We supply heavy-machinery plants with in-house transport, where loads of up to three tonnes on steel carriers are still moved by forklift in aisles full of people. We need a driverless vehicle that drives under a carrier, lifts it, takes it away and sets it down.

1. Payload 3000 kg, its centre within 100 mm of the lifting surface's centre and up to 600 mm above it.
2. The carriers exist. Each has two lengthwise beams, 60 mm wide, 1300 mm long and 608 mm between centres, with undersides 555 mm above the floor. Nothing hangs lower, and the legs leave 1200 mm. The vehicle enters lengthwise.
3. Lift the carrier's feet at least 15 mm clear, within 12 s.
4. Length at most 1600 mm; empty, it turns on the spot within 1.9 m.
5. 1.2 m/s loaded, 5% slopes taken straight in both directions, and stopping within ±10 mm.
6. Dry halls with floor joints and steps up to 10 mm. Ground clearance at least 35 mm.
7. Six hours' work on a charge. It charges itself, and can be charged by hand when flat.
8. The battery can be changed in an aisle with the lifting surface in place.
9. Safe among people to ISO 3691-4. Without power, it can be pushed away and its load lowered.
10. Empty mass at most 900 kg, for our goods lifts.
11. 60 vehicles a year.
12. Our works cuts, folds, machines, welds, prints and paints, and assembles electrics. Regular suppliers cast, forge, mould, extrude, stamp, grind, cut gears, heat-treat and make circuit boards.

The designer's answer:

**What 555 mm leaves**

The carrier sets the heights. I put the lowered deck's facing at 516 mm and raise it 60 to 576, so the feet clear the floor by 21. Twelve steel blocks guide the beams in pairs. They stand 22 above the facing, so their tops pass 17 under the beams. The halls' 10 mm steps ask for that: with the front casters and one side's rocker on a step, the blocks' front corner on that side rises 5 + 5 × 769 / 695 + 5 × 394 / 330 = 16.5, as it lies 769 ahead of the side pivots and the casters touch the floor at 695. Blocks standing 30 high would leave only 9 and catch the carrier. Even these leave just 0.5, and the deck may be 3 out of flat, so they must come down by at least 3. Each pair is 80 apart, which gives a 60 beam 10 on either side. The blocks' inner sides are rounded, so a worse approach still slides in.

For loads I take 3000 kg on a 750 kg vehicle: 3750 × 9.81 = 36.8 kN on the floor. A 5% slope with 2% rolling resistance asks for 0.07 × 36.8 = 2.6 kN of pull.

**Six wheels on an uneven floor**

Two drive wheels at mid-length let the vehicle turn about its centre, and four twin-wheel casters carry the ends. On a rigid frame a 10 mm step would lift a drive wheel. Sprung drive wheels are the usual cure, but on a floor with friction 0.2 they need 2.6 / 0.2 = 13 kN of downforce, and the empty vehicle weighs 7.4 kN. The springs would lift it off its casters.

So the load itself has to press the wheels down. Each drive wheel shares a rocker with the rear caster behind it, and the front casters share a cross axle. The frame then stands on three pivots. A rocker's wheels are never less than 465 apart, so a 10 mm step tilts it 1.2°, within the 3° to its steel stops. Running forwards, with the casters trailing, the drive wheels carry 41% of the weight; in reverse it is 36%. With a central load the slope therefore needs friction of about 0.17 forwards and 0.2 in reverse.

The arms are 25 mm S355 plate, laser cut and welded to a turned boss with two self-lubricating bushes on a 40 mm pin. With a central load a side pivot carries about 13 kN, or 13 kN / (2 × 40 × 40) = 4 MPa on the bushes. The hub seats and the pivot bore are cut after welding, in one clamping.

**Wheel drives**

An in-line drive won't fit. From the wheel arm to the centreline there are 252 mm, and the motor with brake and encoder is already 256 long. A right-angle planetary gearbox of 30:1 turns the motor lengthwise. A 3 kW servo gives 9.5 × 30 × 0.9, or about 255 N m, at the wheel, against 310 for the gearbox. On a 250 mm wheel two of them pull 4.1 kN, against the 2.6 needed. Peak torque, 510 N m against the gearbox's 550, is kept for swivelling loaded casters in a turn on the spot. At 1.2 m/s the motor runs at 2750 of its 3000 rpm. The 8 N m brakes hold 2 × 8 × 30 / 0.125 = 3.8 kN; the slope pulls 1.8.

The gearbox shaft must not carry the vehicle. It is keyed into a hollow wheel shaft that runs in two 30210 taper roller bearings. The ductile iron wheel is dished so that its centre lies 67.5 from the hub's seat, and the outer bearing's cone backs at 67. The load passes almost straight into that bearing. The casting has 3° of draft, and the polyurethane tread is cast on.

**Lifting without racking**

With the deck the lift raises about 3180 kg, or 31.2 kN. A central scissor with 500 mm arms folded to 150 would start at 17.5° and need 31.2 / tan 17.5° = 99 kN from its actuator, while an off-centre load would rock it. Four jacks at x ±310, y ±335 stand near the beams instead. With four separate motors, one failure would rack the deck, so one motor drives all four through bevel boxes and shafts laid out in an H.

Trapezoidal screws would hold by themselves, but then a dead vehicle couldn't let its load sink, and at an efficiency of about 0.3 they take 31.2 kN × 7.5 mm/s / 0.3 = 780 W. Ball screws of 40 × 10 need about 330 W at 0.7, and the motor gives 750. They run back, so the motor's brake holds the load: 31.2 kN × 10 mm / 2π / 60 = 0.83 N m, against 3.2. The full 60 mm takes 8 s. Lifting stops at 36 kN, so even two jacks alone carry 18 each of their 20. Four 40 mm columns take the side forces, and their feet are the hard stops.

**Frame and deck**

At 60 a year, laser cutting, folding and welding suit the large pieces, and dies don't. The frame is a 15 mm top plate on two 15 mm webs and two bulkheads. A weak place is over the cross axle, where two 12 mm webs are only 65 deep. With both front casters at 1200 kg and trailing outward by 60, the outer fork wall takes 0.9 of their 23.5 kN and puts 21.2 kN × 133 mm on the webs; over 2 × 12 × 65² / 6 that is 167 MPa, without counting the top plate.

Welded frames distort, and I allow 3 mm after straightening. The lift's seats are then milled 4 deep into the top plate, and the pads under the deck are milled to one plane.

The deck is 12 mm plate with five ribs 75 deep. With the load 100 off centre, one beam carries 29.4 × 404 / 608 = 19.5 kN over 1300 mm. It overhangs the jacks by 340, which gives 0.87 kN m. A 150 mm strip of bare plate would see 240 MPa; with its rib it sees 43. A plain 30 mm plate would weigh 265 kg, against about 130 for plate and ribs.

The shells are 2 mm sheet. Between them runs a 40 mm slot at 287 to 327, through which two scanners at opposite corners look out. They would look over someone lying on the floor, so scanners and slot must come below 200 mm. There the slot cuts the struts behind the safety edges, the lower doors and both end hatches, and the scanners meet the casters' sweep, so the lower body must be laid out again. Depth cameras in the four upper doors watch for what hangs above that plane.

**Power, people and cables**

A 48 V, 100 Ah lithium iron phosphate battery gives 4.8 kWh / 0.7 kW = 6.9 h. It lies on a tray behind the drives and slides out through the rear hatch, once the charging plate is off. The hand-charging socket is behind the rear door. Beside it a release switch, with its own 24 V inlet, frees the wheels or, while held, the lift. The load then drives its motor against resistors, and I expect it to sink at no more than 2.5 mm/s.

Safety edges run along all four sides. Scanner fields are narrowed only below 0.1 m/s. An edge then trips in 5 mm and the vehicle stops in another 10: 5 in the 50 ms reaction and 5 in braking at 1 m/s². The edge gives 23.

Cables go down through bushed holes in the top plate, with slack at rockers and doors. Above the plate they cross the lift shafts only in rings and saddles on the guards, so the deck can't reach them.

**Building and reaching it**

Rockers and cross axle are completed on the bench and lifted into the frame, and their pins are pushed in. Bevel boxes and jacks are bolted into their bores. The shafts drop between them into half-shell couplings. The shaft to each jack has no key at its outer end, so the posts are levelled before that end is clamped. Electrics, lower shell, battery, upper shell and deck follow.

The lower side doors are 192 high, so they serve for inspecting a 250 mm wheel. I plan to change one with the deck and shells off. I accept that for a closed body.

**Against the brief**

- Payload 3000 kg: met by the lift's and drives' ratings, but not shown for the wheels: a drive wheel's worst load, 1300 kg by estimate, is within a tenth of its tread's 1400 and has to be measured. Tipping is the weak spot: I estimate that a drive wheel lifts at 0.14 g sideways with the load at its limits, or 0.10 while braking. Curves are held to 0.3 m/s², a 4.8 m radius at full speed. A tilt sensor backs this up. To be tested.
- Carrier: met on a flat floor, missed over a 10 mm step until the blocks are lowered. The body is 1066 wide between legs at 1200, with 17 mm over the blocks on a flat floor and about 0.5 at worst on a step, before the deck's 3 mm are taken off.
- Lift: met, 21 mm clear in 8 s.
- Length and turning: met, 1456 mm and a 1.66 m circle.
- Speed: 1.2 m/s met forwards; loaded reversing is held to 0.3 m/s, so missed in that direction. It must turn while still empty, back in under the carrier and leave forwards. Whether your routes allow that is still to be asked.
- Slope: met for pull. Grip is to be tested: climbing in reverse with the load 100 mm toward the front, the drive wheels carry only about 30%, which asks for friction of 0.07 / 0.3 = 0.23. A floor with 0.2 fails that, but the halls are dry, and handbooks give polyurethane on dry concrete 0.4 or more. Braking downhill forwards with the load toward the front also unloads the drive wheels: at 1 m/s² the floor must give 3.75 + 1.8 = 5.6 kN while they carry only about 9.3 kN, which asks for friction of 0.6. So braking down slopes must be held to about 0.5 m/s², which asks for less than 0.4, and the scanner fields lengthened to suit. The side pivots stay: nearer the drive wheels they would take a wheel's worst load from 1300 kg past its tread's 1400, and bring tipping over the rear closer.
- Stopping within ±10 mm: to be tested.
- Steps: the suspension's travel takes them, but starting against one is missed. The front casters carry about 12.2 kN, and to climb 10 mm square-on from rest they need 12.2 × 37 / 65 = 7 kN; the drives give 4.1. After a stop there the controller must back it off 300 mm and return at 0.4 m/s, with 3750 × 0.4² / 2 = 300 J. That takes 0.4² / (2 × 0.3) = 0.27 m/s², and even on the slope the drives give (4.1 - 2.6) / 3.75 = 0.4. With the load 100 mm forward the front casters, which then touch the floor 695 ahead of the side pivots, carry 12.2 + 29.4 × 100 / 695 = 16.4 kN, so the climb takes 16.4 kN × 10 mm = 164 J. The run-up and rolling over a step are to be tested, and so is the casters' worst load, about 1200 kg of their 1300.
- Clearance: met, 43 mm under the wheel arms.
- Six hours: not shown. A new battery gives 6.9 h at an average of 700 W, which is an estimate; aged to 80% it gives 5.5. The average has to be worked out from your duty, and the battery enlarged if it stays at 700 W. Automatic and hand charging: both provided.
- Battery change: met, through the rear hatch: 302 mm over the battery's ears in an opening of 308. At 42 kg it needs a trolley.
- ISO 3691-4: missed with the scanners this high. The rest of it and the unpowered release: to be tested.
- Mass: about 750 kg by estimate, within 900; to be weighed.
- 60 a year: the processes suit it, with no piece of our own that needs a press die. The hours per vehicle have yet to be set against the works' capacity.
- Works and suppliers: met for shaping and joining, open for finishes. Zinc, chrome and blackening are on neither list, so a plater must be found.

**Not yet in the model that follows**

- Scanners with the lower body round them: these hold up its release.
- Lower guide blocks, the controller's run-up at a step, and its gentler braking down slopes with longer scanner fields.

design.py (build123d, millimetres) builds the pieces and their assembly, and ends with product, the parts list, where each made piece names the folder of its shop programs. Its other words: bodies: what moves as one, the first standing still; joins: how the copies of a body hold; joints: a tree, each at 0 in the pose drawn; stops: copies that meet at the end of a range; couples: gears, screws, belts and cables; rolls: how it runs on the floor; cables: drawn only; order: each copy with the way it comes from, and how far; show: about six seconds of the product at work; along: threaded on before the wire is fixed; bends: pressed aside as the other moves; carries: the load of its use; yearly: how many are made in a year; spec: the ratings, loads, sizes and flows of such a product; drives: what moves each axis; tools: tool points with their payload. Part 1 of 5:

FILE: design.py
"""Under-ride lifting AMR for 3000 kg: differential drive on rockers, four ball screw jacks under one deck.

The front (touchscreen) is toward -x, the left side toward -y. The outside repeats after half a turn about z.
"""
import math
import re

from build123d import *


# ---- Body
LENGTH, WIDTH, CORNER = 1400, 1010, 100
FOOT_Z, LEDGE_Z, SOFFIT_Z, ROOF_Z, BEVEL = 50, 287, 327, 497, 20
SHEET, BEND_R = 2, 2
SEAM, RELIEF = 0.3, 1.2  # corner seams, welded and dressed
NECK_X, NECK_Y, NECK_CORNER, NECK_SCANNER_CORNER = 604, 409, 50, 80
RING_INSET, TAB_W, LEDGE_HOLE_D = 5, 30, 9  # openings of ledge and soffit
ROOF_W = 97  # runs on under the deck
SHELL_POSTS = [(sx * x, sy * y) for x, y in ((425, 388), (583, 240)) for sx in (-1, 1) for sy in (-1, 1)]
BAND_Z = 402  # middle of the upper doors, buttons and lights
HATCH_Z, HATCH_H = 173, 192  # middle and height of the lower doors and plates

# ---- Doors
END_DOOR_W, SIDE_DOOR_W, UPPER_DOOR_H = 652, 494, 122
WHEEL_DOOR_W, TONGUE_W, TONGUE_H = 342, 17, 150
DOOR_GAP, DOOR_FLANGE = 2, 12
HINGE_X, HINGE_DEPTH, HINGE_L, KNUCKLE_L = 9, 7, 90, 66
LATCH_FACE, LATCH_BOX = (30, 92), (24, 82)
UPPER_LATCH_EDGE, LOWER_LATCH_EDGE, LOWER_LATCH_DROP = 46, 55, 4
STRIKE, STRIKE_T, STRIKE_LAP = (30, 70), 5, 10
CAMERA_FACE, CAMERA_WINDOW, CAMERA_RISE = (60, 56), (44, 42), 15
CAMERA_BOX, CAMERA_DEPTH, CAMERA_SCREWS = (52, 48), 38, [(-15, 0), (15, 0)]
GASKET_FREE, GASKET = 3, 2  # foam under the bezels of cameras and screen, free and squeezed

# ---- Fittings in the shells
STOP_X, CUP_D, CUP_THREAD, CUP_BORE = 518, 70, 63, 55
CUP_DEPTH, CUP_FLOOR = 25, 3  # a latched stop button still stands 7 above the rim, to be gripped
START_X, KEY_X, BUTTON_D, BUTTON_HOLE = -423, -363, 30, 22.3  # IEC 60947-5-1 panel hole
LIGHT_BAR, LIGHT_PITCH = (15, 100), 51
LENS_BASE, LENS_T, LIGHT_SCREWS, LIGHT_SPACER = (80, 124), 9, [(0, -48), (0, 48)], 6
LIGHT_BOARD, LIGHT_HOLE_D, LIGHT_PLUGS, BOARD_T = (76, 112), 14, {"in": (0, -26), "out": (0, 26)}, 1.6
ANTENNA, EARTH_Z = (30, 45, 20), 83
HATCH_W, HATCH_GAP, HATCH_SCREW_X, HATCH_SCREW_Y = 308, 1, 143, 86
BACKING, BACKING_T, BACKING_X, BACKING_NOTCH = (40, 190), 6, 152, 152
BEZEL, SCREEN, SCREEN_CUTOUT = (208, 154), (154, 86), (192, 138)
SCREEN_DEPTH, SCREEN_SCREWS = 30, [(x, y) for x in (-37.5, 37.5) for y in (-37.5, 37.5)]  # VESA 75
CHARGE_BLOCK, CHARGE_PAD, CHARGE_PITCH, CHARGE_DROP, SOUNDER_RISE = (190, 70), (60, 44), 80, 30, 50
CHARGE_SCREWS = [(x, y) for x in (-83, 83) for y in (-23, 23)]
SIDE_BUMPER_L, END_BUMPER_L, BUMPER_H, BUMPER_D = 1190, 790, 25, 28
RAIL_W, RAIL_T, RAIL_BARB, RAIL_SHORT, RAIL_THREAD = 15, 5, 0.6, 90, 13
BUMPER_LEAD, LEAD_HOLE_D, LEAD_POCKET = 22, 8, (13, 5.5)
SIDE_RAIL_SCREWS, END_RAIL_SCREWS = (-500, -250, 0, 250, 500), (-300, -100, 100, 300)
SCANNER_X, SCANNER_Y, SCANNER_HEAD_D, SCANNER_WELL = 612, 416, 62, (124, 102)
SCANNER_BOX, SCANNER_Z, SCANNER_SCREWS = 80, 231, [(-25, 14), (25, 14)]
SCANNER_BRACKET_T, SCANNER_BRACKET_REACH, SCANNER_BRACKET_SCREWS = 4, 70, [(-25, 52), (25, 52)]

# ---- Deck
DECK, DECK_R, DECK_Z, DECK_T, MAT_T, MAT_INSET = (1320, 864), 130, 502, 12, 2, 2
BLOCK_L, BLOCK_W, BLOCK_H, BLOCK_FLAT, BLOCK_R = 88, 50, 24, 18, 40
BLOCK_PITCH, BEAM_Y, BEAM_GAP = 495, 304, 80
BLOCK_SCREWS = [(-26, -10), (26, -10)]
SEAT_XY, SEAT_D, SEAT_THREAD = 190, 50, 12
EDGE_HOLES = [(sx * x, sy * y) for x, y in ((400, 415), (632, 230)) for sx in (-1, 1) for sy in (-1, 1)]
RIB_H, RIB_T, RIB_Y = 75, 10, 267
POST_PAD_D, COLUMN_PAD_D, DECK_PAD_T, DECK_PAD_STOCK = 110, 60, 10, 15  # welded under the deck, then milled to one plane
SKIRT_X, SKIRT_Y, SKIRT_CORNER, SKIRT_T, SKIRT_R = 598, 403, 40, 4, 6  # 5 inside the roof all round

# ---- Frame
TOP_X, TOP_Y, TOP_T, TOP_CORNER, TOP_SCANNER_CORNER = 620, 425, 15, 60, 90
TOP_Z = LEDGE_Z - SHEET  # the upper face of the top plate carries the ledge
UNDER_Z = TOP_Z - TOP_T
FLATNESS = 3  # of frame and deck as welded and straightened, ISO 13920 F; the lift's seats have more stock than that
BED_DEPTH, BED_MARGIN, BED_R = 4, 3, 8  # the seats are milled to one plane after welding
BED_Z, DECK_BED_Z = TOP_Z - BED_DEPTH, DECK_Z - DECK_PAD_T
FLOOR_T = 5
WEB_Z = FOOT_Z + FLOOR_T
WEB_X, WEB_Y, WEB_T, BULKHEAD_T, NOTCH = 358, 225, 15, 12, (146, 204)
WING_Y, WING_H, GUSSET_X = 400, 35, -256  # wings and gussets carry the front jacks
REAR_WING_Y, REAR_WING_H, FORK_TIE_H = 365, 17, 47  # the rear jacks stand over the rockers' forks
BRIDGE_Z, NOSE_TIE_W, SCALLOP_R, STRAP_Y, STRAP_Z = 205, 180, 10, -205, 70
WEB_CLAMPS = [(-200, 200), (140, 200), (300, 200)]  # holes that hold a web while it is bored
COVER_END, MOTOR_COVER_SCREWS = 70, (-330, -215, -100)
SILL, SILL_H, SILL_PLAY, SILL_SHORT, SHIM_W = 20, 16, 3, 110, 20  # the play takes the scatter of frame and shell; shims fill it at each screw
OUTRIGGER_T, OUTRIGGER_W, OUTRIGGER_LAP, OUTRIGGER_X, OUTRIGGER_Y = 10, 25, 50, 400, 200
CABLE_HOLE_D = 70
CABLE_HOLES = [(-450, -335), (-450, 335), (510, -265), (-140, 180), (-110, 100), (160, 140), (545, 150)]

# ---- Suspension
# Each side rocker joins a drive wheel to a rear caster; the front casters share a cross axle. The drive wheels carry 41% of the weight.
# Rated load: its centre within 100 of the deck's, and up to 600 above it. With it a drive wheel would lift at 0.14 g sideways (0.10 g while braking), the front casters at 0.165 g.
# So curves are held to 0.3 m/s2 (4.8 m radius at 1.2 m/s) and travel to the wheels' rated torque (0.11 g); the brakes stop it at 0.13 g. All six wheels then keep load:
# a caster carries 620 kg and 1200 at worst, a drive wheel 790 and 1300. Steps of 10 at most; ramps are taken straight.
# Should a side lift, the cross axle's springs answer with 1.3 kN m a degree against the 0.64 that the lean adds. A rocker's caster end meets its buffer before its steel stop.
AXLE_Z, PIVOT_X, SWING = 125, 230, 3
CASTER_X, CASTER_Y, CASTER_H, CASTER_D, TRAIL = 525, 330, 190, 150, 60
TREAD_W, TREAD_CROWN, TWIN_GAP, CASTER_AXLE_D = 45, 2, 20, 25
CASTER_PLATE, CASTER_PLATE_T, CASTER_SCREWS = (135, 110), 8, [(x, y) for x in (-52.5, 52.5) for y in (-40, 40)]
PAD, PAD_T = (140, 120), 15
PRONG_L, PRONG_W, PRONG_PLAY = 60, 15, 1  # a caster pad is forked round its arm
ARM_T, ARM_TOP, ARM_BOTTOM, ARM_EYE, ARM_HEEL, ARM_BELLY = 25, 242, 43, 82, 55, 60
WHEEL_ARM_Y, ARM_SEAT_D, ARM_SEAT = 263.5, 158, 1.5  # both faces are spot-faced for hub and gearbox
ARM_CLAMPS = [(-125, -35), (-125, 60), (-70, 0)]  # holes that hold a rocker while it is milled
PIN_D, PIN_PLAY, PIN_END, PULLER_THREAD, FORK_W, FORK_OFFSET = 40, 0.06, 14, 18, 135, 22.5
FORK_BORE = PIN_D + 0.2  # both walls of a fork are bored first and welded on a mandrel, which holds them in line to 0.2
BOSS_D, BOSS_L, BUSH_D, BUSH_L, BUSH_FLANGE_T, BUSH_GRIP = 75, 130, 44, 40, 2, 0.05
BOSS_COLLAR_D = 90
BUSH_BORE = PIN_D + BUSH_GRIP  # as sold (E6): pressing in closes it to the pin's nominal size
CHEEK_W, CHEEK_R, CHEEK_KNEE = 120, 45, 45
KEEPER, KEEPER_T, KEEPER_FLAT, KEEPER_SCREWS = (80, 28), 6, 14, [(-25, 28), (25, 28)]
ROCKER_STOP, ROCKER_STOP_H, ROCKER_STOP_ARM = 25, 17, 195
AXLE_STOP_Y, AXLE_STOP_Z = 270, 238
BUFFER_D, BUFFER_STUD, BUFFER_STUD_L = 63, 12, 14
AXLE_SPRING_Y, AXLE_SPRING_H, AXLE_SPRING_PRELOAD = 195, 45, 0.5
ROCKER_BUFFER_ARM, ROCKER_BUFFER_H, ROCKER_BUFFER_GAP = 250, 20, 10  # free to 2 degrees, which the foot of a 5% ramp takes

# ---- Wheel drive, with z outward from the wheel arm's outer seat
TRACK, WHEEL_D, WHEEL_W, RIM_D, RIM_T, WHEEL_WEB = 684, 250, 100, 210, 12, 15
SEATED_T = ARM_T - 2 * ARM_SEAT
HUB_FACE_Y = WHEEL_ARM_Y + SEATED_T / 2
WHEEL_Z = TRACK / 2 - WHEEL_W / 2 - HUB_FACE_Y
SPIGOT_D, HUB_FLANGE_D, HUB_FLANGE_T, HUB_D, HUB_L, HUB_PCD = 110, 156, 12, 115, 79, 138
BEARING_D, BEARING_OD, BEARING_T, CUP_W = 50, 90, 21.75, 17  # taper roller bearing 30210
CUP_SEAT_D, CONE_SEAT_D = BEARING_OD - 0.04, BEARING_D + 0.02  # P7 and m5; each ring also stands on a shoulder
INNER_BEARING_Z, OUTER_BEARING_Z = 8, 67  # the backs of the two cones
SEAL_D, SEAL_W, LOCK_NUT_T = 70, 10, 20
SHAFT_FLANGE_D, SHAFT_FLANGE_Z, SHAFT_FLANGE_T, WHEEL_PILOT_D, WHEEL_PCD = 120, 81, 15, 60, 94
WHEEL_PAD_D, WHEEL_PAD, WHEEL_DRAFT, HOLLOW_D = 126, 2, 3, 40
WHEEL_SEAT_Z = SHAFT_FLANGE_Z + SHAFT_FLANGE_T
GEARBOX_SIDE, GEARBOX_PCD, GEARBOX_SHAFT_D, GEARBOX_KEY_W, GEARBOX_KEYWAY_R = 115, 130, 32, 10, 19.3  # DIN 6885
GEARBOX_AXIS, GEARBOX_MOTOR_X, GEARBOX_PILOT_L, GEARBOX_SHAFT_L, DRIVE_RATIO = 150, 85, 7, 55, 30
MOTOR_TILT = 6  # the motor's tail is raised, so that it clears the cover as the rocker swings
MOTOR_Y = HUB_FACE_Y - SEATED_T - GEARBOX_AXIS
TERMINAL_BOX, GLAND_PITCH = 26, 20
DRIVE_SERVO = dict(side=130, spigot=110, pcd=145, screw=8, shaft=22, shaft_l=52, stator=190, brake=42, encoder=24, glands=dict.fromkeys("WVU", 16), channels=2)

# ---- Lift
STROKE = 60
JACK_X, JACK_Y, POST_PCD = 310, 335, 90
GUIDE_X, GUIDE_Y = 415, 200
# the lift train
LEAD, JACK_RATIO, LIFT_RATIO = 10, 2, 30
JACK_BASE, JACK_H, JACK_PILOT_D, JACK_PILOT_L, JACK_SCREW_XY, BALL_SCREW_D = 120, 78, 80, 27, 48, 40
NUT_Z, NUT_FLANGE_D, NUT_FLANGE_T, NUT_D, NUT_L = 90, 110, 14, 63, 60
POST_Z = BED_Z + NUT_Z + NUT_FLANGE_T
POST_WAIST_D, POST_FLANGE_T, POST_ACCESS_D = 76, 12, 13.5
POST_SPIGOT_D, POST_SPIGOT_L, POST_PLAY, POST_LEAD_IN, PAD_LEAD_IN = 72, 6, 0.4, 2.5, 1.5  # the deck finds its place from 4 off
LINE_H, LINE_D, LINE_L, LINE_KEY, LINE_KEY_DEPTH, LINE_KEY_END = 48, 20, 136, (18, 6), 3.5, 12  # DIN 6885
LINE_Z = BED_Z + LINE_H
SPLITTER_BOX, SPLITTER_BASE, SPLITTER_SCREW_XY, SPLITTER_STUB, SPLITTER_PILOT_D = 90, 120, 50, 71, 60
PILOT_PLAY = 0.1
COUPLING_D, MOTOR_COUPLING_D, COUPLING_L, COUPLING_WEB = 50, 65, 60, 16
LINE_START = SPLITTER_STUB + COUPLING_WEB
GUARD_L, GUARD_W, GUARD_H, GUARD_FOOT, GUARD_SCREWS = 180, 68, 76, 16, [(-50, -44), (50, 44)]
GUARD_TOP_L = LINE_L + COUPLING_WEB + COUPLING_L  # over both couplings
RING_SPAN, RING_H, RING_T, RING_W, RING_SLOT = 100, 50, 3, 12, (4, 16)
REDUCER_Y, REDUCER_D, REDUCER_L, REDUCER_SPIGOT_D, REDUCER_PCD = 125, 80, 100, 60, 70
BRACKET_W, BRACKET_H, BRACKET_FOOT, BRACKET_T, BRACKET_SCREWS = 110, 90, 60, 8, [(x, y) for x in (-42, 42) for y in (-48, -24)]
BRACKET_SLIDE, DOWEL_D, DOWEL_L, BRACKET_DOWELS = 24, 6, 16, [(-47, -36), (47, -36)]  # the motor slides along its seat, and its coupling onto the first splitter
HOOD_W, HOOD_L, HOOD_H, HOOD_THREAD, HOOD_SCREWS = 80, 75, 68, 10, [(x, -BRACKET_T / 2) for x in (-15, 15)]
LIFT_SERVO = dict(side=80, spigot=70, pcd=90, screw=5, shaft=19, shaft_l=35, stator=100, brake=40, encoder=24, glands={"power": 20}, channels=1)
COLUMN_D, COLUMN_FOOT_D, COLUMN_FOOT_T, OVERTRAVEL = 40, 48, 10, 2
GUIDE_D, GUIDE_H, GUIDE_FLANGE_D, GUIDE_FLANGE_T, GUIDE_PCD, GUIDE_BUSH_L = 64, 160, 100, 12, 82, 40
GUIDE_SEAT_D = GUIDE_FLANGE_D + PILOT_PLAY  # the flange is the pilot
LIMIT_X, LIMIT_GAP, LIMIT_BRACKET, LIMIT_T, LIMIT_SLOT, LIMIT_SCREWS = 231, 1.5, (40, 44, 196), 6, (12.5, 20), [(-11, 30), (11, 30)]
STROKE_ENDS = (BED_Z + NUT_Z - TOP_Z, POST_Z + POST_FLANGE_T + STROKE - TOP_Z)  # heights of the nut's flange when down, and of the post's when up
LIMIT_TRIP, DECK_TRIP = OVERTRAVEL / 2, -2  # a limit switch trips between the end of the stroke and the hard stop, a deck switch within the stroke

# ---- Electrics
PANEL_T, PANEL_SPACER = 6, 5
PANEL_Z = TOP_Z + PANEL_SPACER + PANEL_T
POWER_PLATE, POWER_PLATE_Y = (480, 290), -220
POWER_PLATE_SCREWS = [(x, y) for x in (-228, 228) for y in (-353, -87)]
CONTROL_PLATE_X, CONTROL_PLATE, CONTROL_WINGS = -565, (185, 280), (90, 600)
CONTROL_PLATE_SCREWS = [(x, s * y) for x, y in ((-555, 290), (-390, 130)) for s in (-1, 1)]
IO_BOARD, IO_BOARD_AT, IO_STANDOFF = (150, 100), (-470, -70), 10
IO_BOARD_SCREWS = [(x, y) for x in (-69, 69) for y in (-44, 44)]
IO_PLUGS = {name: (-54 + 18 * k, 40) for k, name in enumerate(("network", "safety", "brake feed", "screen", "controller", "release feed", "drives"))}
IO_PLUGS |= {"brake check": (-63, 8), "brake rails": (-38, 8), "manual": (-16, 8), "supply": (20, 8), "command": (50, 8)}
IO_PLUGS |= {name: (-50 + 20 * k, -40) for k, name in enumerate(("left brake", "right brake", "lift brake", "lights", "fans", "sounder"))}
BATTERY, BATTERY_END, BATTERY_PLAY = (510, 250, 166), 592, 2  # it slides out through the rear hatch
EAR_Y, EAR_Z, EAR_H, EAR_T, EAR_SCREW_Y = 151, 118, 34, 4, 143
TRAY_Z, TRAY_T, TRAY_R, TRAY_END, TRAY_EAR_Y, BATTERY_WINDOW = 75, 4, 6, 660, 162, (340, 175)
BATTERY_Z = TRAY_Z + TRAY_T
FAN, FAN_T, FAN_BORE, FAN_PITCH, FANS = 80, 25, 76, 71.5, [(-205, 105, 90), (550, -120, 180)]
BOND = (605, -255)  # earth point of the frame
SERVICE_AT, SERVICE_BRACKET, SERVICE_T, SERVICE_RISE = (648, 150, -90), (200, 36, 88), 4, 60  # on the soffit, close behind the rear door
SERVICE_WINDOWS = {"Charge socket": (28, 48), "Release switch": (36, 68)}
SOCKET_H, UNIT_FOOT, UNIT_FOOT_T = 10, 10, 4
CLIP_OPENINGS, CLIP_W, CLIP_T = {"Cable clip": (16, 11), "Cable saddle": (30, 28)}, 14, 1.5


def socket_rows(names, columns, pitch, at=(0, 0)):
    """Sockets in even rows about a point of a lid: name -> (x, y, diameter)."""
    rows = math.ceil(len(names) / columns)
    return {name: (at[0] + (k % columns - (columns - 1) / 2) * pitch[0], at[1] + (k // columns - (rows - 1) / 2) * pitch[1], d) for k, (name, d) in enumerate(names.items())}


# Bought cases with two feet: size over the feet (which lie along y), sockets or covered studs in the lid, and (x, y, turn) of each copy.
UNITS = {
    "Servo drive": ((100, 170, 40), socket_rows(dict.fromkeys(("U", "V", "W", "plus", "minus"), 14), 5, (18, 0), (0, 55))
                    | socket_rows({"logic in": 10, "encoder": 12, "logic out": 10, "bus in": 10, "stop": 10, "bus out": 10}, 3, (25, 35), (0, -22.5)), [(-165, -270, 0), (-60, -270, 0), (45, -270, 0)]),
    "Converter": ((100, 170, 40), socket_rows({"out": 12, "plus": 10, "minus": 10}, 3, (30, 0)), [(160, -270, 0)]),
    "Bus block": ((50, 210, 30), socket_rows(dict.fromkeys(("plus", "drive 2 plus", "chopper plus", "drive 1 plus", "drive 3 plus"), 16), 1, (0, 35), (12, 0))
                  | socket_rows(dict.fromkeys(("minus", "drive 2 minus", "converter", "chopper minus", "drive 3 minus", "drive 1 minus", "socket", "charge", "relay"), 16), 1, (0, 20), (-12, 0)), [(-110, -125, 90)]),
    "Brake chopper": ((70, 180, 40), socket_rows({"plus": 14, "minus": 14}, 2, (30, 0), (0, -55)), [(425, -45, 0)]),
    "Lift relay": ((50, 110, 45), {"motor": (0, 15, 20)} | socket_rows(dict.fromkeys("UVW", 10), 3, (15, 0), (0, -12)) | socket_rows({"coil": 10, "mirror": 10}, 2, (20, 0), (0, -32)), [(103, 205, 90)]),
    "Power relay": ((50, 100, 40), socket_rows(dict.fromkeys(("minus", "out", "start", "in", "key", "shutdown"), 10), 2, (20, 25)), [(-120, 300, 0)]),
    "Tilt sensor": ((40, 70, 25), {"signal": (0, 0, 12)}, [(-215, 220, 0)]),
    "Release switch": ((50, 100, 45), socket_rows({"brakes": 12, "feed": 10, "safety": 10, "interlock": 10}, 2, (20, 40)), [(0, 45, 0)]),
    "Charge socket": ((50, 80, 45), socket_rows({"minus": 10, "plus": 10}, 1, (0, 20)), [(0, -50, 0)]),
    "Contactor": ((60, 100, 60), {"in": (0, -20, 16), "out": (0, 20, 16), "coil and mirror": (20, 0, 8)}, [(177, -125, 90), (65, -125, 90), (455, 90, 90)]),
    "Main fuse": ((50, 120, 35), {"in": (0, -35, 16), "out": (-10, 35, 16), "charge": (15, 35, 14), "socket": (15, 0, 10)}, [(195, 240, 0)]),
    "Converter fuse": ((40, 80, 25), {"in": (0, 15, 10), "out": (0, -15, 10)}, [(95, 115, 0)]),
    "Isolator": ((70, 120, 45), {"in": (-20, -35, 16), "out": (20, -35, 16), "converter": (0, -10, 10)}, [(105, 300, 0)]),
    "Navigation controller": ((110, 160, 50), socket_rows(dict.fromkeys((
        "command", "bus", "battery", "supply", "camera 2", "shutdown", "camera 3", "camera 4", "network", "camera 1", "charge"), 12), 3, (30, 30)), [(-470, 70, 90)]),
    "Safety controller": ((90, 140, 45), socket_rows(dict.fromkeys((
        "stop 1", "edge 3", "edge 1", "scanner 2", "stop 2", "start", "key", "drive 1", "drive 2", "drive 3", "edge 4", "limit 2", "release", "tilt", "lift relay",
        "edge 2", "limit 1", "deck up", "encoder 2", "encoder 1", "network", "scanner 1", "deck down", "supply", "brake feed",
        "stop 4", "brake check", "brake rails", "coil 2", "coil 1", "stop 3"), 10), 5, (17, 17)), [(-520, -210, 0)]),
    "Network switch": ((80, 140, 35), socket_rows(dict.fromkeys(("safety", "controller", "supply", "antenna", "screen", "scanner 2", "scanner 1"), 12), 2, (40, 30)), [(-520, 210, 0)]),
}
ON_PANEL = {"Servo drive": 3, "Converter": 1, "Bus block": 1, "Contactor": 2, "Navigation controller": 1, "Safety controller": 1, "Network switch": 1}

PITCH = {3: 0.5, 4: 0.7, 5: 0.8, 6: 1, 8: 1.25, 10: 1.5, 12: 1.75, 16: 2}  # ISO 261 coarse
TAP_DRILL = {3: 2.5, 4: 3.3, 5: 4.2, 6: 5, 8: 6.8, 10: 8.5, 12: 10.2, 16: 14}
CLEAR = {3: 3.4, 4: 4.5, 5: 5.5, 6: 6.6, 8: 9, 10: 11, 12: 13.5}  # ISO 273 medium
UP, DOWN = (Align.CENTER, Align.CENTER, Align.MIN), (Align.CENTER, Align.CENTER, Align.MAX)
CUT = Mode.SUBTRACT


# ======================================================================== layout
def four(x, y):
    return [(sx * x, sy * y) for sx in (-1, 1) for sy in (-1, 1)]


def ring(pcd, count, start=0):
    return [(pcd / 2 * math.cos(a), pcd / 2 * math.sin(a)) for a in (math.radians(start + 360 * k / count) for k in range(count))]


def spread(places, points):
    """The points of a pattern at each of the places (x, y) or (x, y, turn)."""
    return [tuple((Pos(p[0], p[1]) * Rot(0, 0, p[2] if len(p) > 2 else 0) * Pos(*q)).position)[:2] for p in places for q in points]


def octagon(x, y, corner, scanner_corner=None, inset=0):
    """A plan with cut corners, anticlockwise from the left side; the scanner corners may be cut further."""
    a, b = (c - inset * (2 - math.sqrt(2)) for c in (corner, scanner_corner or corner))
    x, y = x - inset, y - inset
    half = [(-x + a, -y), (x - b, -y), (x, -y + b), (x, y - a)]
    return half + [(-u, -v) for u, v in half]


def body_plan(inset=0):
    return octagon(LENGTH / 2, WIDTH / 2, CORNER, inset=inset)


def wall_planes():
    """The eight outer faces, x to the right as seen from outside, y up from the floor; and their widths."""
    plan = [Vector(p) for p in body_plan()]
    pairs = list(zip(plan, plan[1:] + plan[:1]))
    return [Plane((a + b) / 2, x_dir=b - a, z_dir=(b - a).cross(Vector(0, 0, 1))) for a, b in pairs], [(b - a).length for a, b in pairs]


WALLS, WALL_WIDTHS = wall_planes()
LEFT, REAR_LEFT, REAR, REAR_RIGHT, RIGHT, FRONT_RIGHT, FRONT, FRONT_LEFT = WALLS
SIDES, ENDS, CORNERS = (LEFT, RIGHT), (FRONT, REAR), (FRONT_LEFT, REAR_LEFT, REAR_RIGHT, FRONT_RIGHT)
BUMPER_Z = FOOT_Z + BUMPER_H / 2
BUMPERS = [(w, SIDE_BUMPER_L, SIDE_RAIL_SCREWS) for w in SIDES] + [(w, END_BUMPER_L, END_RAIL_SCREWS) for w in ENDS]
JACKS, GUIDES, SEATS = four(JACK_X, JACK_Y), four(GUIDE_X, GUIDE_Y), four(SEAT_XY, SEAT_XY)
SPLITTERS = [(0, 0, 0), (-JACK_X, 0, -90), (JACK_X, 0, 90)]
SCANNERS = [(-SCANNER_X, SCANNER_Y, 225), (SCANNER_X, -SCANNER_Y, 45)]  # their +y points inward
BLOCKS = [(x, y + s * (BEAM_GAP + BLOCK_W) / 2, 90 + 90 * s) for x in (-BLOCK_PITCH, 0, BLOCK_PITCH) for y in (-BEAM_Y, BEAM_Y) for s in (-1, 1)]
ROCKER_STOPS = [p for s in (-1, 1) for p in ((PIVOT_X - ROCKER_STOP_ARM, s * WHEEL_ARM_Y), (PIVOT_X + ROCKER_STOP_ARM, s * CASTER_Y))] + [(-CASTER_X, s * AXLE_STOP_Y) for s in (-1, 1)]
AXLE_SPRINGS, ROCKER_BUFFERS = [(-CASTER_X, s * AXLE_SPRING_Y) for s in (-1, 1)], [(PIVOT_X + ROCKER_BUFFER_ARM, s * CASTER_Y) for s in (-1, 1)]
NUT_SCREWS, DOWELS = ring(POST_PCD, 4, 45), spread([(0, REDUCER_Y)], BRACKET_DOWELS)
PILOTS = {JACK_PILOT_D + PILOT_PLAY: JACKS, SPLITTER_PILOT_D + PILOT_PLAY: [p[:2] for p in SPLITTERS]}
POST_HOLES = ring(POST_PCD, 4)
POST_SCREWS = spread(JACKS, POST_HOLES)
HATCH_SCREWS = four(HATCH_SCREW_X, HATCH_SCREW_Y)
HUB_SCREWS, GEARBOX_SCREWS, WHEEL_SCREWS = ring(HUB_PCD, 6), ring(GEARBOX_PCD, 4, 45), ring(WHEEL_PCD, 6)
GUIDE_SCREWS, REDUCER_SCREWS = ring(GUIDE_PCD, 4, 45), ring(REDUCER_PCD, 4, 45)
SCANNER_BRACKET_HOLES = spread(SCANNERS, [(x, y + SCANNER_BOX / 2) for x, y in SCANNER_BRACKET_SCREWS])
LIMIT_BRACKETS = [(s * LIMIT_X, JACK_Y, s * 90) for s in (1, -1)]  # for the limit switches, and for the deck switches
LIMIT_HOLES = spread(LIMIT_BRACKETS, LIMIT_SCREWS)
GUARD_AT = LINE_START + LINE_L / 2
GUARDS = [(s * GUARD_AT, 0, 0) for s in (-1, 1)] + [(x, y, 90) for x, y in four(JACK_X, GUARD_AT)]
GUARD_HOLES = spread(GUARDS, GUARD_SCREWS)
# square seats: size of the foot, places
BEDS = [((JACK_BASE,) * 2, JACKS), ((SPLITTER_BASE,) * 2, [p[:2] for p in SPLITTERS]), ((BRACKET_W, BRACKET_FOOT + 2 * BRACKET_SLIDE), [(0, REDUCER_Y - BRACKET_FOOT / 2)])]
FAN_HOLES = spread(FANS, four(FAN_PITCH / 2, FAN_PITCH / 2))


def unit_feet(name):
    """Two screws, in opposite corners of the feet."""
    w, l, _ = UNITS[name][0]
    return [(s * (w / 2 - 12), s * (l - UNIT_FOOT) / 2) for s in (-1, 1)]


def unit_holes(names, on_panel=True):
    """The screws of those cases that stand on an electrical plate, or else of those that do not."""
    part = lambda n: slice(None, ON_PANEL.get(n, 0)) if on_panel else slice(ON_PANEL.get(n, 0), None)
    return [p for n in names for p in spread(UNITS[n][2][part(n)], unit_feet(n))]


POWER_UNITS, CONTROL_UNITS = ("Servo drive", "Converter", "Bus block", "Contactor"), ("Navigation controller", "Safety controller", "Network switch")
BAY_UNITS = [name for name in UNITS if name not in SERVICE_WINDOWS]
SERVICE_HOLES = unit_holes(SERVICE_WINDOWS, on_panel=False)
TOP_TAPS = {
    4: FAN_HOLES + GUARD_HOLES + unit_holes(BAY_UNITS, on_panel=False),
    6: SHELL_POSTS + POWER_PLATE_SCREWS + CONTROL_PLATE_SCREWS + SCANNER_BRACKET_HOLES + LIMIT_HOLES + [BOND],
    8: spread(SPLITTERS, four(SPLITTER_SCREW_XY, SPLITTER_SCREW_XY)) + spread(GUIDES, GUIDE_SCREWS) + spread([(0, REDUCER_Y)], BRACKET_SCREWS),
    10: spread(JACKS, four(JACK_SCREW_XY, JACK_SCREW_XY)),
    BUFFER_STUD: AXLE_SPRINGS + ROCKER_BUFFERS,
}


# ======================================================================== features, used inside BuildPart
def pad(points, depth, plane=Plane.XY, radius=0, mode=Mode.ADD):
    """A polygon, extruded along the plane's normal."""
    with BuildSketch(plane) as sketch:
        Polygon(*points, align=None)
        if radius:
            fillet(sketch.vertices(), radius)
    extrude(sketch.sketch, amount=depth, dir=plane.z_dir, mode=mode)


def slab(size, radius, depth, at=((0, 0),), plane=Plane.XY, mode=Mode.ADD):
    """Rounded rectangles, extruded."""
    with BuildSketch(plane) as sketch:
        with Locations(*at):
            RectangleRounded(*size, radius) if radius else Rectangle(*size)
    extrude(sketch.sketch, amount=depth, dir=plane.z_dir, mode=mode)


def rod(d, start, end, at=((0, 0),), plane=Plane.XY, mode=Mode.ADD):
    """Cylinders between two heights above the plane."""
    with BuildSketch(plane.offset(start)) as sketch:
        with Locations(*at):
            Circle(d / 2)
    extrude(sketch.sketch, amount=end - start, dir=plane.z_dir, mode=mode)


def bore(d, start, end, at=((0, 0),), plane=Plane.XY):
    rod(d, start, end, at, plane, CUT)


def turned(profile):
    """Revolves (diameter, z) corners about z; a third number chamfers that corner."""
    corners, points = [Vector(p[0] / 2, p[1]) for p in profile], []
    for k, p in enumerate(profile):
        here, beside = corners[k], (corners[k - 1], corners[(k + 1) % len(corners)])
        points += [here + (q - here).normalized() * p[2] for q in beside] if len(p) > 2 else [here]
    with BuildSketch(Plane.XZ) as sketch:
        Polygon(*points, align=None)
    revolve(sketch.sketch, Axis.Z)


def drill_depth(size, depth):
    return depth + 3 * PITCH[size]


def blind_thread(size, depth, at, plane):
    """Tapped holes that go in against the plane's normal, with the tap drill's point below."""
    drill, deep = TAP_DRILL[size], drill_depth(size, depth)
    bore(size, 0, -depth, at, plane)
    bore(drill, 0, -deep, at, plane)
    with Locations(*[plane.location * Pos(x, y, -deep) for x, y in at]):
        Cone(0, drill / 2, drill / 2 * math.tan(math.radians(20)), align=DOWN, mode=CUT)


def countersink_d(size):
    return 2.24 * size  # ISO 10642


def countersink(size, at, plane):
    head = countersink_d(size)
    with Locations(*[plane.location * Pos(x, y) for x, y in at]):
        Cone(CLEAR[size] / 2, head / 2, (head - CLEAR[size]) / 2, align=DOWN, mode=CUT)


def bend(edge, length, angle=90, t=SHEET, r=BEND_R):
    """A bend at the x axis of a plane on the sheet's outer face, running on along its y. Gives the plane of the next flat."""
    axis = Axis(edge.from_local_coords((0, 0, -t - r)), -edge.x_dir)
    with BuildSketch(Plane(edge.origin, x_dir=edge.x_dir, z_dir=edge.y_dir)) as sketch:
        Rectangle(length, t, align=(Align.CENTER, Align.MIN))
    revolve(sketch.sketch, axis, angle)
    return Plane(edge.location * Pos(0, 0, -t - r) * Rot(-angle, 0, 0) * Pos(0, 0, t + r))


def flange(edge, root, tip, reach, t=SHEET):
    """The flat after a bend, root wide where it starts and tip wide where it ends."""
    pad([(-root / 2, 0), (root / 2, 0), (tip / 2, reach), (-tip / 2, reach)], -t, edge)
    return Plane(edge.from_local_coords((0, reach, 0)), x_dir=edge.x_dir, z_dir=edge.z_dir)


def half_hoop(x, y, corner, scanner_corner, t, r, height):
    """One of two equal strips that are folded to an octagon; they meet in the middle of the scanner corners."""
    plan = octagon(x, y, corner, scanner_corner)
    with BuildSketch() as outside:
        Polygon(*plan, align=None)
        fillet(outside.vertices(), r + t)
    with BuildSketch() as inside:
        Polygon(*octagon(x, y, corner, scanner_corner, t), align=None)
        fillet(inside.vertices(), r)
    with BuildSketch() as hoop:
        add(outside.sketch)
        add(inside.sketch, mode=CUT)
        with Locations(*[(Vector(plan[k]) + Vector(plan[k + 1])) / 2 for k in (1, 5)]):
            Rectangle(4 * t, SEAM, rotation=-45, mode=CUT)
    extrude(hoop.faces().sort_by(Axis.Y)[0], amount=height, dir=(0, 0, 1))


def hexagon(across, start, end, mode=Mode.ADD):
    with BuildSketch(Plane.XY.offset(start)) as sketch:
        RegularPolygon(across / 2, 6, major_radius=False)
    extrude(sketch.sketch, amount=end - start, mode=mode)


def sockets(places, plane):
    """Plugged, keyed sockets (x, y, diameter) that stand on the plane."""
    with BuildSketch(plane.offset(-1)) as sketch:
        for x, y, d in places:
            with Locations((x, y)):
                Circle(d / 2)
                Rectangle(2, d / 2 + 1, align=(Align.CENTER, Align.MIN))
    extrude(sketch.sketch, amount=SOCKET_H + 1, dir=plane.z_dir)


# ======================================================================== shells
def wall_width(k, inset):
    return WALL_WIDTHS[k] - 2 * inset * math.tan(math.radians(22.5))


def rim_plane(wall, inset, z):
    """On top of a shell, where the bend toward that wall starts."""
    return Plane(wall.from_local_coords((0, z, -inset)), x_dir=-wall.x_dir, z_dir=(0, 0, 1))


def ring_opening(z, hole):
    """The opening inside the neck, less the tabs for the shell posts."""
    with BuildSketch(Plane.XY.offset(z)) as sketch:
        Polygon(*octagon(NECK_X, NECK_Y, NECK_CORNER, NECK_SCANNER_CORNER, RING_INSET), align=None)
        for x, y in SHELL_POSTS:
            out = Vector(math.copysign(1, x), 0) if abs(x) > NECK_X - TAB_W else Vector(0, math.copysign(1, y))
            with Locations(Vector(x, y) + out * (TAB_W / 2 + 1)):
                RectangleRounded(*((2 * TAB_W, TAB_W) if out.X else (TAB_W, 2 * TAB_W)), 6, mode=CUT)
    extrude(sketch.sketch, amount=SHEET, dir=(0, 0, 1), mode=CUT)
    bore(hole, z, z + SHEET, SHELL_POSTS)


def make_lower_shell():
    """One tray: the ledge with eight walls folded down."""
    edge = BEND_R + SHEET
    with BuildPart() as shell:
        pad(body_plan(edge), SHEET, Plane.XY.offset(TOP_Z))
        for k, wall in enumerate(WALLS):
            down = bend(rim_plane(wall, edge, LEDGE_Z), wall_width(k, edge) - 2 * RELIEF)
            flange(down, *[wall_width(k, SHEET) - SEAM] * 2, LEDGE_Z - edge - FOOT_Z)
        ring_opening(TOP_Z, LEDGE_HOLE_D)
        for x, y, turn in SCANNERS:
            slab(SCANNER_WELL, 10, SHEET, [(0, SCANNER_WELL[1] / 2 - SCANNER_BOX / 2 - 2)], Plane(Pos(x, y, TOP_Z) * Rot(0, 0, turn)), CUT)
        for wall in SIDES:
            slab((WHEEL_DOOR_W, HATCH_H), 2, -SHEET, [(0, HATCH_Z)], wall, CUT)
            slab((2 * TONGUE_W, TONGUE_H), 2, -SHEET, [(-WHEEL_DOOR_W / 2, HATCH_Z)], wall, CUT)
        for wall in ENDS:
            slab((HATCH_W, HATCH_H), 2, -SHEET, [(0, HATCH_Z)], wall, CUT)
        for wall, length, screws in BUMPERS:
            bore(CLEAR[6], 0, -SHEET, [(x, BUMPER_Z) for x in screws], wall)
            bore(LEAD_HOLE_D, 0, -SHEET, [(length / 2 - BUMPER_LEAD, BUMPER_Z)], wall)  # lead of the safety edge
        bore(CLEAR[8], 0, -SHEET, [(0, EARTH_Z)], REAR_LEFT)
    return shell.part


def make_neck():
    with BuildPart() as neck:
        half_hoop(NECK_X, NECK_Y, NECK_CORNER, NECK_SCANNER_CORNER, SHEET, BEND_R, SOFFIT_Z - LEDGE_Z)
    return neck.part


def upper_panel(wall):
    """Wall, bevel and a mitred strip of the roof, in the wall's own plane. Eight are welded to the upper shell."""
    k, tangent = WALLS.index(wall), (BEND_R + SHEET) * math.tan(math.radians(22.5))
    roof, slope = BEVEL + tangent, BEVEL * math.sqrt(2) - 2 * tangent
    top = roof - BEND_R * math.sin(math.radians(45))  # inset of the bevel's inner face, where it ends and starts
    foot = top - slope * math.sin(math.radians(45))
    edge = flange(Plane((0, SOFFIT_Z, 0)), wall_width(k, SHEET), wall_width(k, SHEET), ROOF_Z - BEVEL - tangent - SOFFIT_Z)
    edge = flange(bend(edge, wall_width(k, foot), 45), wall_width(k, foot), wall_width(k, top), slope)
    flange(bend(edge, wall_width(k, roof), 45), wall_width(k, roof), wall_width(k, ROOF_W), ROOF_W - roof)


def side_panel():
    upper_panel(LEFT)
    slab((SIDE_DOOR_W, UPPER_DOOR_H), 2, -SHEET, [(0, BAND_Z)], mode=CUT)
    bore(CUP_THREAD + 0.5, 0, -SHEET, [(-STOP_X, BAND_Z), (STOP_X, BAND_Z)])


def make_left_panel():
    with BuildPart() as panel:
        side_panel()
        bore(BUTTON_HOLE, 0, -SHEET, [(START_X, BAND_Z), (KEY_X, BAND_Z)])
    return panel.part


def make_right_panel():
    with BuildPart() as panel:
        side_panel()
    return panel.part


def make_end_panel():
    with BuildPart() as panel:
        upper_panel(FRONT)
        slab((END_DOOR_W, UPPER_DOOR_H), 2, -SHEET, [(0, BAND_Z)], mode=CUT)
    return panel.part


def corner_panel():
    upper_panel(FRONT_LEFT)
    slab([s + 0.5 for s in LIGHT_BAR], 2, -SHEET, [(s * LIGHT_PITCH / 2, BAND_Z) for s in (-1, 1)], mode=CUT)


def make_corner_panel():
    with BuildPart() as panel:
        corner_panel()
    return panel.part


def make_antenna_panel():
    with BuildPart() as panel:
        corner_panel()
        bore(12.3, 0, -SHEET, [(0, BAND_Z)])
    return panel.part


def make_soffit():
    with BuildPart() as soffit:
        pad(body_plan(SHEET + 0.1), SHEET)
        ring_opening(0, CLEAR[6])
    return soffit.part


# ======================================================================== doors: the origin is the middle of the opening's hinge edge
def door_pan(start, end, height, latch):
    """A skin with its upper and lower edges folded in, and the cut-out of the latch."""
    flat, width, middle = height / 2 - DOOR_GAP - BEND_R - SHEET, end - start - 2 * DOOR_GAP, (start + end) / 2
    slab((width, 2 * flat), 0, -SHEET, [(middle, 0)])
    for s in (-1, 1):
        inward = bend(Plane((middle, s * flat, 0), x_dir=(s, 0, 0), z_dir=(0, 0, 1)), width)
        flange(inward, width, width - 2 * DOOR_FLANGE, DOOR_FLANGE)
    slab([s + 0.5 for s in LATCH_BOX], 2, -SHEET, [latch], mode=CUT)


def upper_door(width):
    door_pan(0, width, UPPER_DOOR_H, (width - UPPER_LATCH_EDGE, 0))
    slab([s + 0.5 for s in CAMERA_BOX], 4, -SHEET, [(width / 2, CAMERA_RISE)], mode=CUT)


def make_end_door():
    with BuildPart() as door:
        upper_door(END_DOOR_W)
    return door.part


def make_side_door():
    with BuildPart() as door:
        upper_door(SIDE_DOOR_W)
    return door.part


def make_wheel_door():
    with BuildPart() as door:
        door_pan(TONGUE_W + 1, TONGUE_W + WHEEL_DOOR_W, HATCH_H, (TONGUE_W + WHEEL_DOOR_W - LOWER_LATCH_EDGE, -LOWER_LATCH_DROP))
        slab((2 * TONGUE_W, TONGUE_H - 2 * DOOR_GAP), 1, -SHEET, [(TONGUE_W + DOOR_GAP, 0)])
    return door.part


def make_door_strike():
    """Stops the door in front and takes the latch's cam behind."""
    with BuildPart() as strike:
        slab(STRIKE, 3, STRIKE_T)
    return strike.part


def make_hinge_base():
    along = Plane.XZ.offset(-HINGE_L / 2)  # sketches across the pin: x along the wall, y outward
    stop = HINGE_X - (HINGE_DEPTH - SHEET) + 0.05
    with BuildPart() as base:
        pad([(-26, -SHEET), (-3, -SHEET), (-3, -18), (HINGE_X + 4.5, -18), (HINGE_X + 4.5, -21), (-6, -21), (-6, -5), (-26, -5)], HINGE_L, along)
        for plane in (along, along.offset((HINGE_L + KNUCKLE_L) / 2)):
            pad([(stop, -18), (HINGE_X + 4.5, -18), (HINGE_X + 4.5, -HINGE_DEPTH), (HINGE_X - 4, -HINGE_DEPTH), (stop, -11)], (HINGE_L - KNUCKLE_L) / 2, plane)
            rod(9, 0, (HINGE_L - KNUCKLE_L) / 2, [(HINGE_X, -HINGE_DEPTH)], plane)
        rod(6, 0, HINGE_L, [(HINGE_X, -HINGE_DEPTH)], along)
    return base.part


def make_hinge_leaf():
    half = KNUCKLE_L / 2 - 0.1
    with BuildPart() as leaf:
        rod(2 * (HINGE_DEPTH - SHEET) - 0.2, -half, half, [(HINGE_X, -HINGE_DEPTH)], Plane.XZ)
        slab((28, 2 * half), 0, -3, [(HINGE_X + 14, 0)], Plane.XY.offset(-SHEET))
        bore(6.1, -half, half, [(HINGE_X, -HINGE_DEPTH)], Plane.XZ)
    return leaf.part


def make_latch_body():
    with BuildPart() as body:
        slab(LATCH_FACE, 3, 2)
        chamfer(body.edges().group_by(Axis.Z)[-1], 1)
        slab(LATCH_BOX, 2, -20)
        bore(10.1, -20, 2)
    return body.part


def make_latch_clamp():
    with BuildPart() as clamp:
        slab((LATCH_BOX[0] + 7, LATCH_BOX[1] + 5), 5, -6, plane=Plane.XY.offset(-SHEET))
        slab(LATCH_BOX, 2, -8, mode=CUT)
    return clamp.part


def make_latch_handle():
    with BuildPart() as handle:
        slab((14, 80), 3, 3, plane=Plane.XY.offset(2.1))
        chamfer(handle.edges().group_by(Axis.Z)[-1], 1)
        rod(10, 2.1, -20.1)
        slab((7, 7), 0, -24)
    return handle.part


def make_latch_cam():
    """Drawn as it is set: its grip is adjusted on the spindle until it draws the door against the strike."""
    reach, tip = LOWER_LATCH_EDGE - DOOR_GAP, -SHEET - STRIKE_T - 0.05
    with BuildPart() as cam:
        pad([(-8, -20.1), (-8, -23.1), (reach, -23.1), (reach, tip), (reach - 6, tip), (reach - 6, -20.1)], 14, Plane.XZ.offset(-7))
        slab((7, 7), 0, -24, mode=CUT)
    return cam.part


CAMERA_SOCKET = Plane((-CAMERA_BOX[0] / 2, 0, -25), x_dir=(0, 1, 0), z_dir=(-1, 0, 0))


def make_camera():
    with BuildPart() as camera:
        slab(CAMERA_FACE, 8, 3)
        chamfer(camera.edges().group_by(Axis.Z)[-1], 1.5)
        slab(CAMERA_WINDOW, 4, 2, plane=Plane.XY.offset(1), mode=CUT)
        slab(CAMERA_BOX, 4, -CAMERA_DEPTH)
        bore(4, -CAMERA_DEPTH, 10 - CAMERA_DEPTH, CAMERA_SCREWS)
        bore(12, 0, -10, plane=CAMERA_SOCKET)  # sunk M12 socket
    return camera.part


def make_camera_window():
    with BuildPart() as window:
        slab(CAMERA_WINDOW, 4, 1.5, plane=Plane.XY.offset(1))
    return window.part


def gasket(face, box, radius):
    """Drawn free, on the panel: the bezel squeezes it by a third."""
    with BuildPart() as foam:
        slab([s - 1 for s in face], radius, GASKET_FREE)
        slab([s + 1 for s in box], 2, GASKET_FREE, mode=CUT)
    return foam.part


def make_camera_gasket():
    return gasket(CAMERA_FACE, CAMERA_BOX, 7)


def stirrup(width, box, depth, screws):
    """Screwed tight to the back of a case; its legs stand on the back of the panel and draw the bezel onto its gasket."""
    flat = box / 2 + 1
    with BuildPart() as clamp:
        slab((width, 2 * flat), 0, -SHEET)
        for s in (-1, 1):
            flange(bend(Plane((0, s * flat, 0), x_dir=(s, 0, 0), z_dir=(0, 0, 1)), width), width, width, depth - GASKET - SHEET - BEND_R)
        bore(CLEAR[4], 0, -SHEET, screws)
    return clamp.part


def make_camera_clamp():
    return stirrup(44, CAMERA_BOX[1], CAMERA_DEPTH, CAMERA_SCREWS)


# ======================================================================== fittings: z = 0 is the outer face of the shell
def make_stop_cup():
    """Sinks a stop button into the side. It is held by an M63 x 1.5 gland nut."""
    floor = -CUP_DEPTH - CUP_FLOOR
    with BuildPart() as cup:
        turned([(BUTTON_HOLE, floor), (CUP_THREAD - 3, floor, 0.5), (CUP_THREAD - 3, -15.5), (CUP_THREAD, -14), (CUP_THREAD, -SHEET - 0.5), (CUP_THREAD - 2.4, -SHEET - 0.5),
                (CUP_THREAD - 2.4, 0), (CUP_D, 0), (CUP_D, 2, 0.5), (CUP_BORE, 2, 3), (CUP_BORE, -CUP_DEPTH), (BUTTON_HOLE, -CUP_DEPTH)])
    return cup.part


def panel_nut(thread, across, height):
    with BuildPart() as nut:
        hexagon(across, 0, height)
        bore(thread, 0, height)
    return nut.part


def make_cup_nut():
    return panel_nut(CUP_THREAD, 72, 7)


def make_button_nut():
    return panel_nut(22, 26, 3)


SENSOR_NUT_T = 4


def make_sensor_nut():
    return panel_nut(12, 17, SENSOR_NUT_T)


# Emergency stop button to its data sheet; z = 0 is the floor of its cup
STOP_D = 22  # threaded body in the hole
STOP_COLLAR = 29.5  # collar diameter
STOP_COLLAR_H = 11  # collar height
STOP_HEAD = 40  # mushroom head diameter
STOP_HEAD_H = 19  # head height
STOP_EDGE_R = 2.5  # edge of the head's flat face
STOP_FLUTES = 12  # round the head
STOP_RISE = 39  # head's top above the panel, without a key
STOP_TRAVEL = 5  # travel to the latch
STOP_KEY_D = 0  # lock barrel in the head, 0 for twist release
STOP_PANEL = 2  # panel thickness that it is drawn for
STOP_MAX_PANEL = 5  # thickest panel
STOP_NUT = 29  # fixing ring diameter
STOP_NUT_H = 6  # fixing ring height
STOP_DEEP = 47  # depth behind the panel's front, without solder tabs

STOP_BLOCK_W = 10  # width of one contact block
STOP_BLOCK_L = 38  # length of the contact blocks
STOP_BLOCKS = 2  # contact blocks side by side
STOP_SCREW = 5.5  # head of a terminal screw, turned from behind (0: solder tabs)
STOP_TERM_W = 0  # solder tab's width (0: screw terminals)
STOP_TERM_T = 0  # solder tab's thickness
STOP_TERM_L = 0  # solder tab's length


def make_stop_body():
    with BuildPart() as body:
        Cylinder(STOP_COLLAR / 2, STOP_COLLAR_H, align=(Align.CENTER, Align.CENTER, Align.MIN))
        fillet(body.edges().group_by(Axis.Z)[-1], 1.2)
        Cylinder(STOP_D / 2, STOP_MAX_PANEL + STOP_NUT_H + 2, rotation=(180, 0, 0), align=(Align.CENTER, Align.CENTER, Align.MIN))
        with Locations((0, 0, STOP_COLLAR_H)):
            Cylinder(0.41 * STOP_D + 0.15, 2 * STOP_TRAVEL + 2, mode=Mode.SUBTRACT)  # the head's stem slides here
    return body.part


def make_stop_head():
    with BuildPart() as head:
        with Locations((0, 0, STOP_RISE - STOP_HEAD_H / 2)):
            Cylinder(STOP_HEAD / 2, STOP_HEAD_H)
        fillet(head.edges().group_by(Axis.Z)[-1], STOP_EDGE_R)
        fillet(head.edges().group_by(Axis.Z)[0], 1.5)
        bore(4, STOP_RISE - STOP_HEAD_H, STOP_RISE, ring(STOP_HEAD + 2, STOP_FLUTES))  # flutes for the fingers
        with Locations((0, 0, STOP_COLLAR_H - 0.8)):
            Cylinder(0.41 * STOP_D, STOP_RISE - STOP_COLLAR_H - 2, align=(Align.CENTER, Align.CENTER, Align.MIN))
        if STOP_KEY_D:
            with Locations((0, 0, STOP_RISE - 1)):
                Cylinder(STOP_KEY_D / 2, 5, align=(Align.CENTER, Align.CENTER, Align.MIN))
            with Locations((0, 0, STOP_RISE + 4)):
                Box(2, 0.55 * STOP_KEY_D, 6, mode=Mode.SUBTRACT)  # keyway
        else:
            with BuildSketch(Plane.XY.offset(STOP_RISE)):  # arrows that show the way to turn
                for a in (0, 120, 240):
                    SlotArc(CenterArc((0, 0), 0.19 * STOP_HEAD, a, 60), 0.035 * STOP_HEAD)
                    with Locations(Location((0.19 * STOP_HEAD * math.cos(math.radians(a)), 0.19 * STOP_HEAD * math.sin(math.radians(a)), 0), (0, 0, a + 30))):
                        RegularPolygon(0.07 * STOP_HEAD, 3)
            extrude(amount=-0.7, mode=Mode.SUBTRACT)
    return head.part


def make_stop_nut():
    with BuildPart() as nut:
        with Locations((0, 0, -STOP_PANEL - STOP_NUT_H / 2)):
            Cylinder(STOP_NUT / 2, STOP_NUT_H)
            with PolarLocations(STOP_NUT / 2, 12):
                Cylinder(0.05 * STOP_NUT, STOP_NUT_H, mode=Mode.SUBTRACT)
            Cylinder(STOP_D / 2, STOP_NUT_H, mode=Mode.SUBTRACT)
    return nut.part


def make_stop_contacts():
    top = -STOP_MAX_PANEL - STOP_NUT_H - 2
    with BuildPart() as contacts:
        with Locations((0, 0, top - 3)):
            Box(STOP_COLLAR, STOP_COLLAR, 6)  # coupling on the body's end
        fillet(contacts.edges().filter_by(Axis.Z), 2)
        with Locations((0, 0, (top - 6 - STOP_DEEP) / 2)):
            with GridLocations(STOP_BLOCK_W, 0, STOP_BLOCKS, 1):
                Box(STOP_BLOCK_W - 0.3, STOP_BLOCK_L, STOP_DEEP + top - 6)
        if STOP_SCREW:
            with GridLocations(STOP_BLOCK_W, STOP_BLOCK_L, STOP_BLOCKS, 2):
                with Locations((0, 0, 8 - STOP_DEEP)):
                    Box(4.5, 12, 4.5, mode=Mode.SUBTRACT)  # the wire goes in at the block's end
            with GridLocations(STOP_BLOCK_W, STOP_BLOCK_L - 10, STOP_BLOCKS, 2):
                with Locations((0, 0, -STOP_DEEP)):
                    Cylinder(STOP_SCREW / 2 + 0.5, 6, mode=Mode.SUBTRACT)
                with Locations((0, 0, 2.2 - STOP_DEEP)):
                    Cylinder(STOP_SCREW / 2, 2.4)  # terminal screw, sunk
                with Locations((0, 0, 1 - STOP_DEEP)):
                    Box(STOP_SCREW, 1, 1.6, mode=Mode.SUBTRACT)
        else:
            with Locations((0, 0, -STOP_DEEP - STOP_TERM_L / 2)):
                with GridLocations(STOP_BLOCK_W, STOP_BLOCK_L - 1.6 * STOP_TERM_W, STOP_BLOCKS, 2):
                    Box(STOP_TERM_W, STOP_TERM_T, STOP_TERM_L)
    return contacts.part


BUTTON_DEPTH = 40


def panel_button():
    turned([(0, -BUTTON_DEPTH), (19, -BUTTON_DEPTH, 1), (19, -15), (22, -14), (22, 0), (BUTTON_D, 0), (BUTTON_D, 3, 1), (0, 3)])


def make_start_button():
    with BuildPart() as button:
        panel_button()
    return button.part


def make_key_switch():
    with BuildPart() as switch:
        panel_button()
        bore(19, -12, 3)
    return switch.part


def make_key_barrel():
    with BuildPart() as barrel:
        rod(19, -12, -3)
        slab((2, 9), 0, -7, plane=Plane.XY.offset(-3), mode=CUT)
    return barrel.part


def make_sounder():
    with BuildPart() as sounder:
        panel_button()
        bore(2.5, 0, 3, ring(14, 6) + [(0, 0)])
    return sounder.part


def make_light_lens():
    """Both bars of one corner on a diffusing base that is bonded behind the shell."""
    with BuildPart() as lens:
        slab(LENS_BASE, 5, -LENS_T)
        slab(LIGHT_BAR, 2, SHEET + 0.5, [(s * LIGHT_PITCH / 2, 0) for s in (-1, 1)])
        bore(24, 0, -LENS_T)
        bore(4, 0, -LENS_T, LIGHT_SCREWS)
    return lens.part


def make_light_board():
    with BuildPart() as board:
        slab(LIGHT_BOARD, 0, BOARD_T)
        bore(4.3, 0, BOARD_T, LIGHT_SCREWS)
        bore(LIGHT_HOLE_D, 0, BOARD_T)
    return board.part


def spacer(outside, inside, length):
    with BuildPart() as sleeve:
        rod(outside, 0, length)
        bore(inside, 0, length)
    return sleeve.part


def make_light_spacer():
    return spacer(9, 4.3, LIGHT_SPACER)


def make_antenna():
    with BuildPart() as antenna:
        slab(ANTENNA[:2], 6, ANTENNA[2])
        fillet(antenna.edges().group_by(Axis.Z)[-1], 2)
        rod(12, 0, -8)
    return antenna.part


def hatch():
    slab((HATCH_W - 2 * HATCH_GAP, HATCH_H - 2 * HATCH_GAP), 2, -SHEET)
    bore(CLEAR[5], 0, -SHEET, HATCH_SCREWS)


def make_screen_plate():
    with BuildPart() as plate:
        hatch()
        slab([s + 1 for s in SCREEN_CUTOUT], 2, -SHEET, mode=CUT)
    return plate.part


CHARGE_PADS = [(s * CHARGE_PITCH / 2, 0) for s in (-1, 1)]


def make_charge_plate():
    with BuildPart() as plate:
        hatch()
        bore(20, 0, -SHEET, spread([(0, -CHARGE_DROP)], CHARGE_PADS))
        bore(CLEAR[5], 0, -SHEET, spread([(0, -CHARGE_DROP)], CHARGE_SCREWS))
        bore(BUTTON_HOLE, 0, -SHEET, [(0, SOUNDER_RISE)])
    return plate.part


BACKING_TAPS = [(HATCH_SCREW_X - BACKING_X, s * HATCH_SCREW_Y) for s in (-1, 1)]


def make_hatch_backing():
    """Notched back to the hatch's edge, for the ears of the battery."""
    with BuildPart() as strip:
        slab(BACKING, 3, BACKING_T)
        slab((BACKING[0], BACKING_NOTCH), 3, BACKING_T, [(HATCH_W / 2 - BACKING_X - BACKING[0] / 2, 0)], mode=CUT)
        bore(5, 0, BACKING_T, BACKING_TAPS)
    return strip.part


SCREEN_PLUGS = {"supply": (-70, 0, 12), "network": (70, 0, 12)}
SCREEN_SOCKETS = Plane((0, 0, -SCREEN_DEPTH), x_dir=(1, 0, 0), z_dir=(0, 0, -1))


def make_touchscreen():
    with BuildPart() as case:
        slab(BEZEL, 3, 3)
        chamfer(case.edges().group_by(Axis.Z)[-1], 1)
        slab(SCREEN, 0, 2, plane=Plane.XY.offset(1), mode=CUT)
        slab(SCREEN_CUTOUT, 2, -SCREEN_DEPTH)
        bore(4, -SCREEN_DEPTH, 10 - SCREEN_DEPTH, SCREEN_SCREWS)
        sockets(SCREEN_PLUGS.values(), SCREEN_SOCKETS)
    return case.part


def make_touchscreen_glass():
    with BuildPart() as glass:
        slab(SCREEN, 0, 1.5, plane=Plane.XY.offset(1))
    return glass.part


def make_screen_gasket():
    return gasket(BEZEL, SCREEN_CUTOUT, 3)


def make_screen_clamp():
    return stirrup(100, SCREEN_CUTOUT[1], SCREEN_DEPTH, SCREEN_SCREWS)
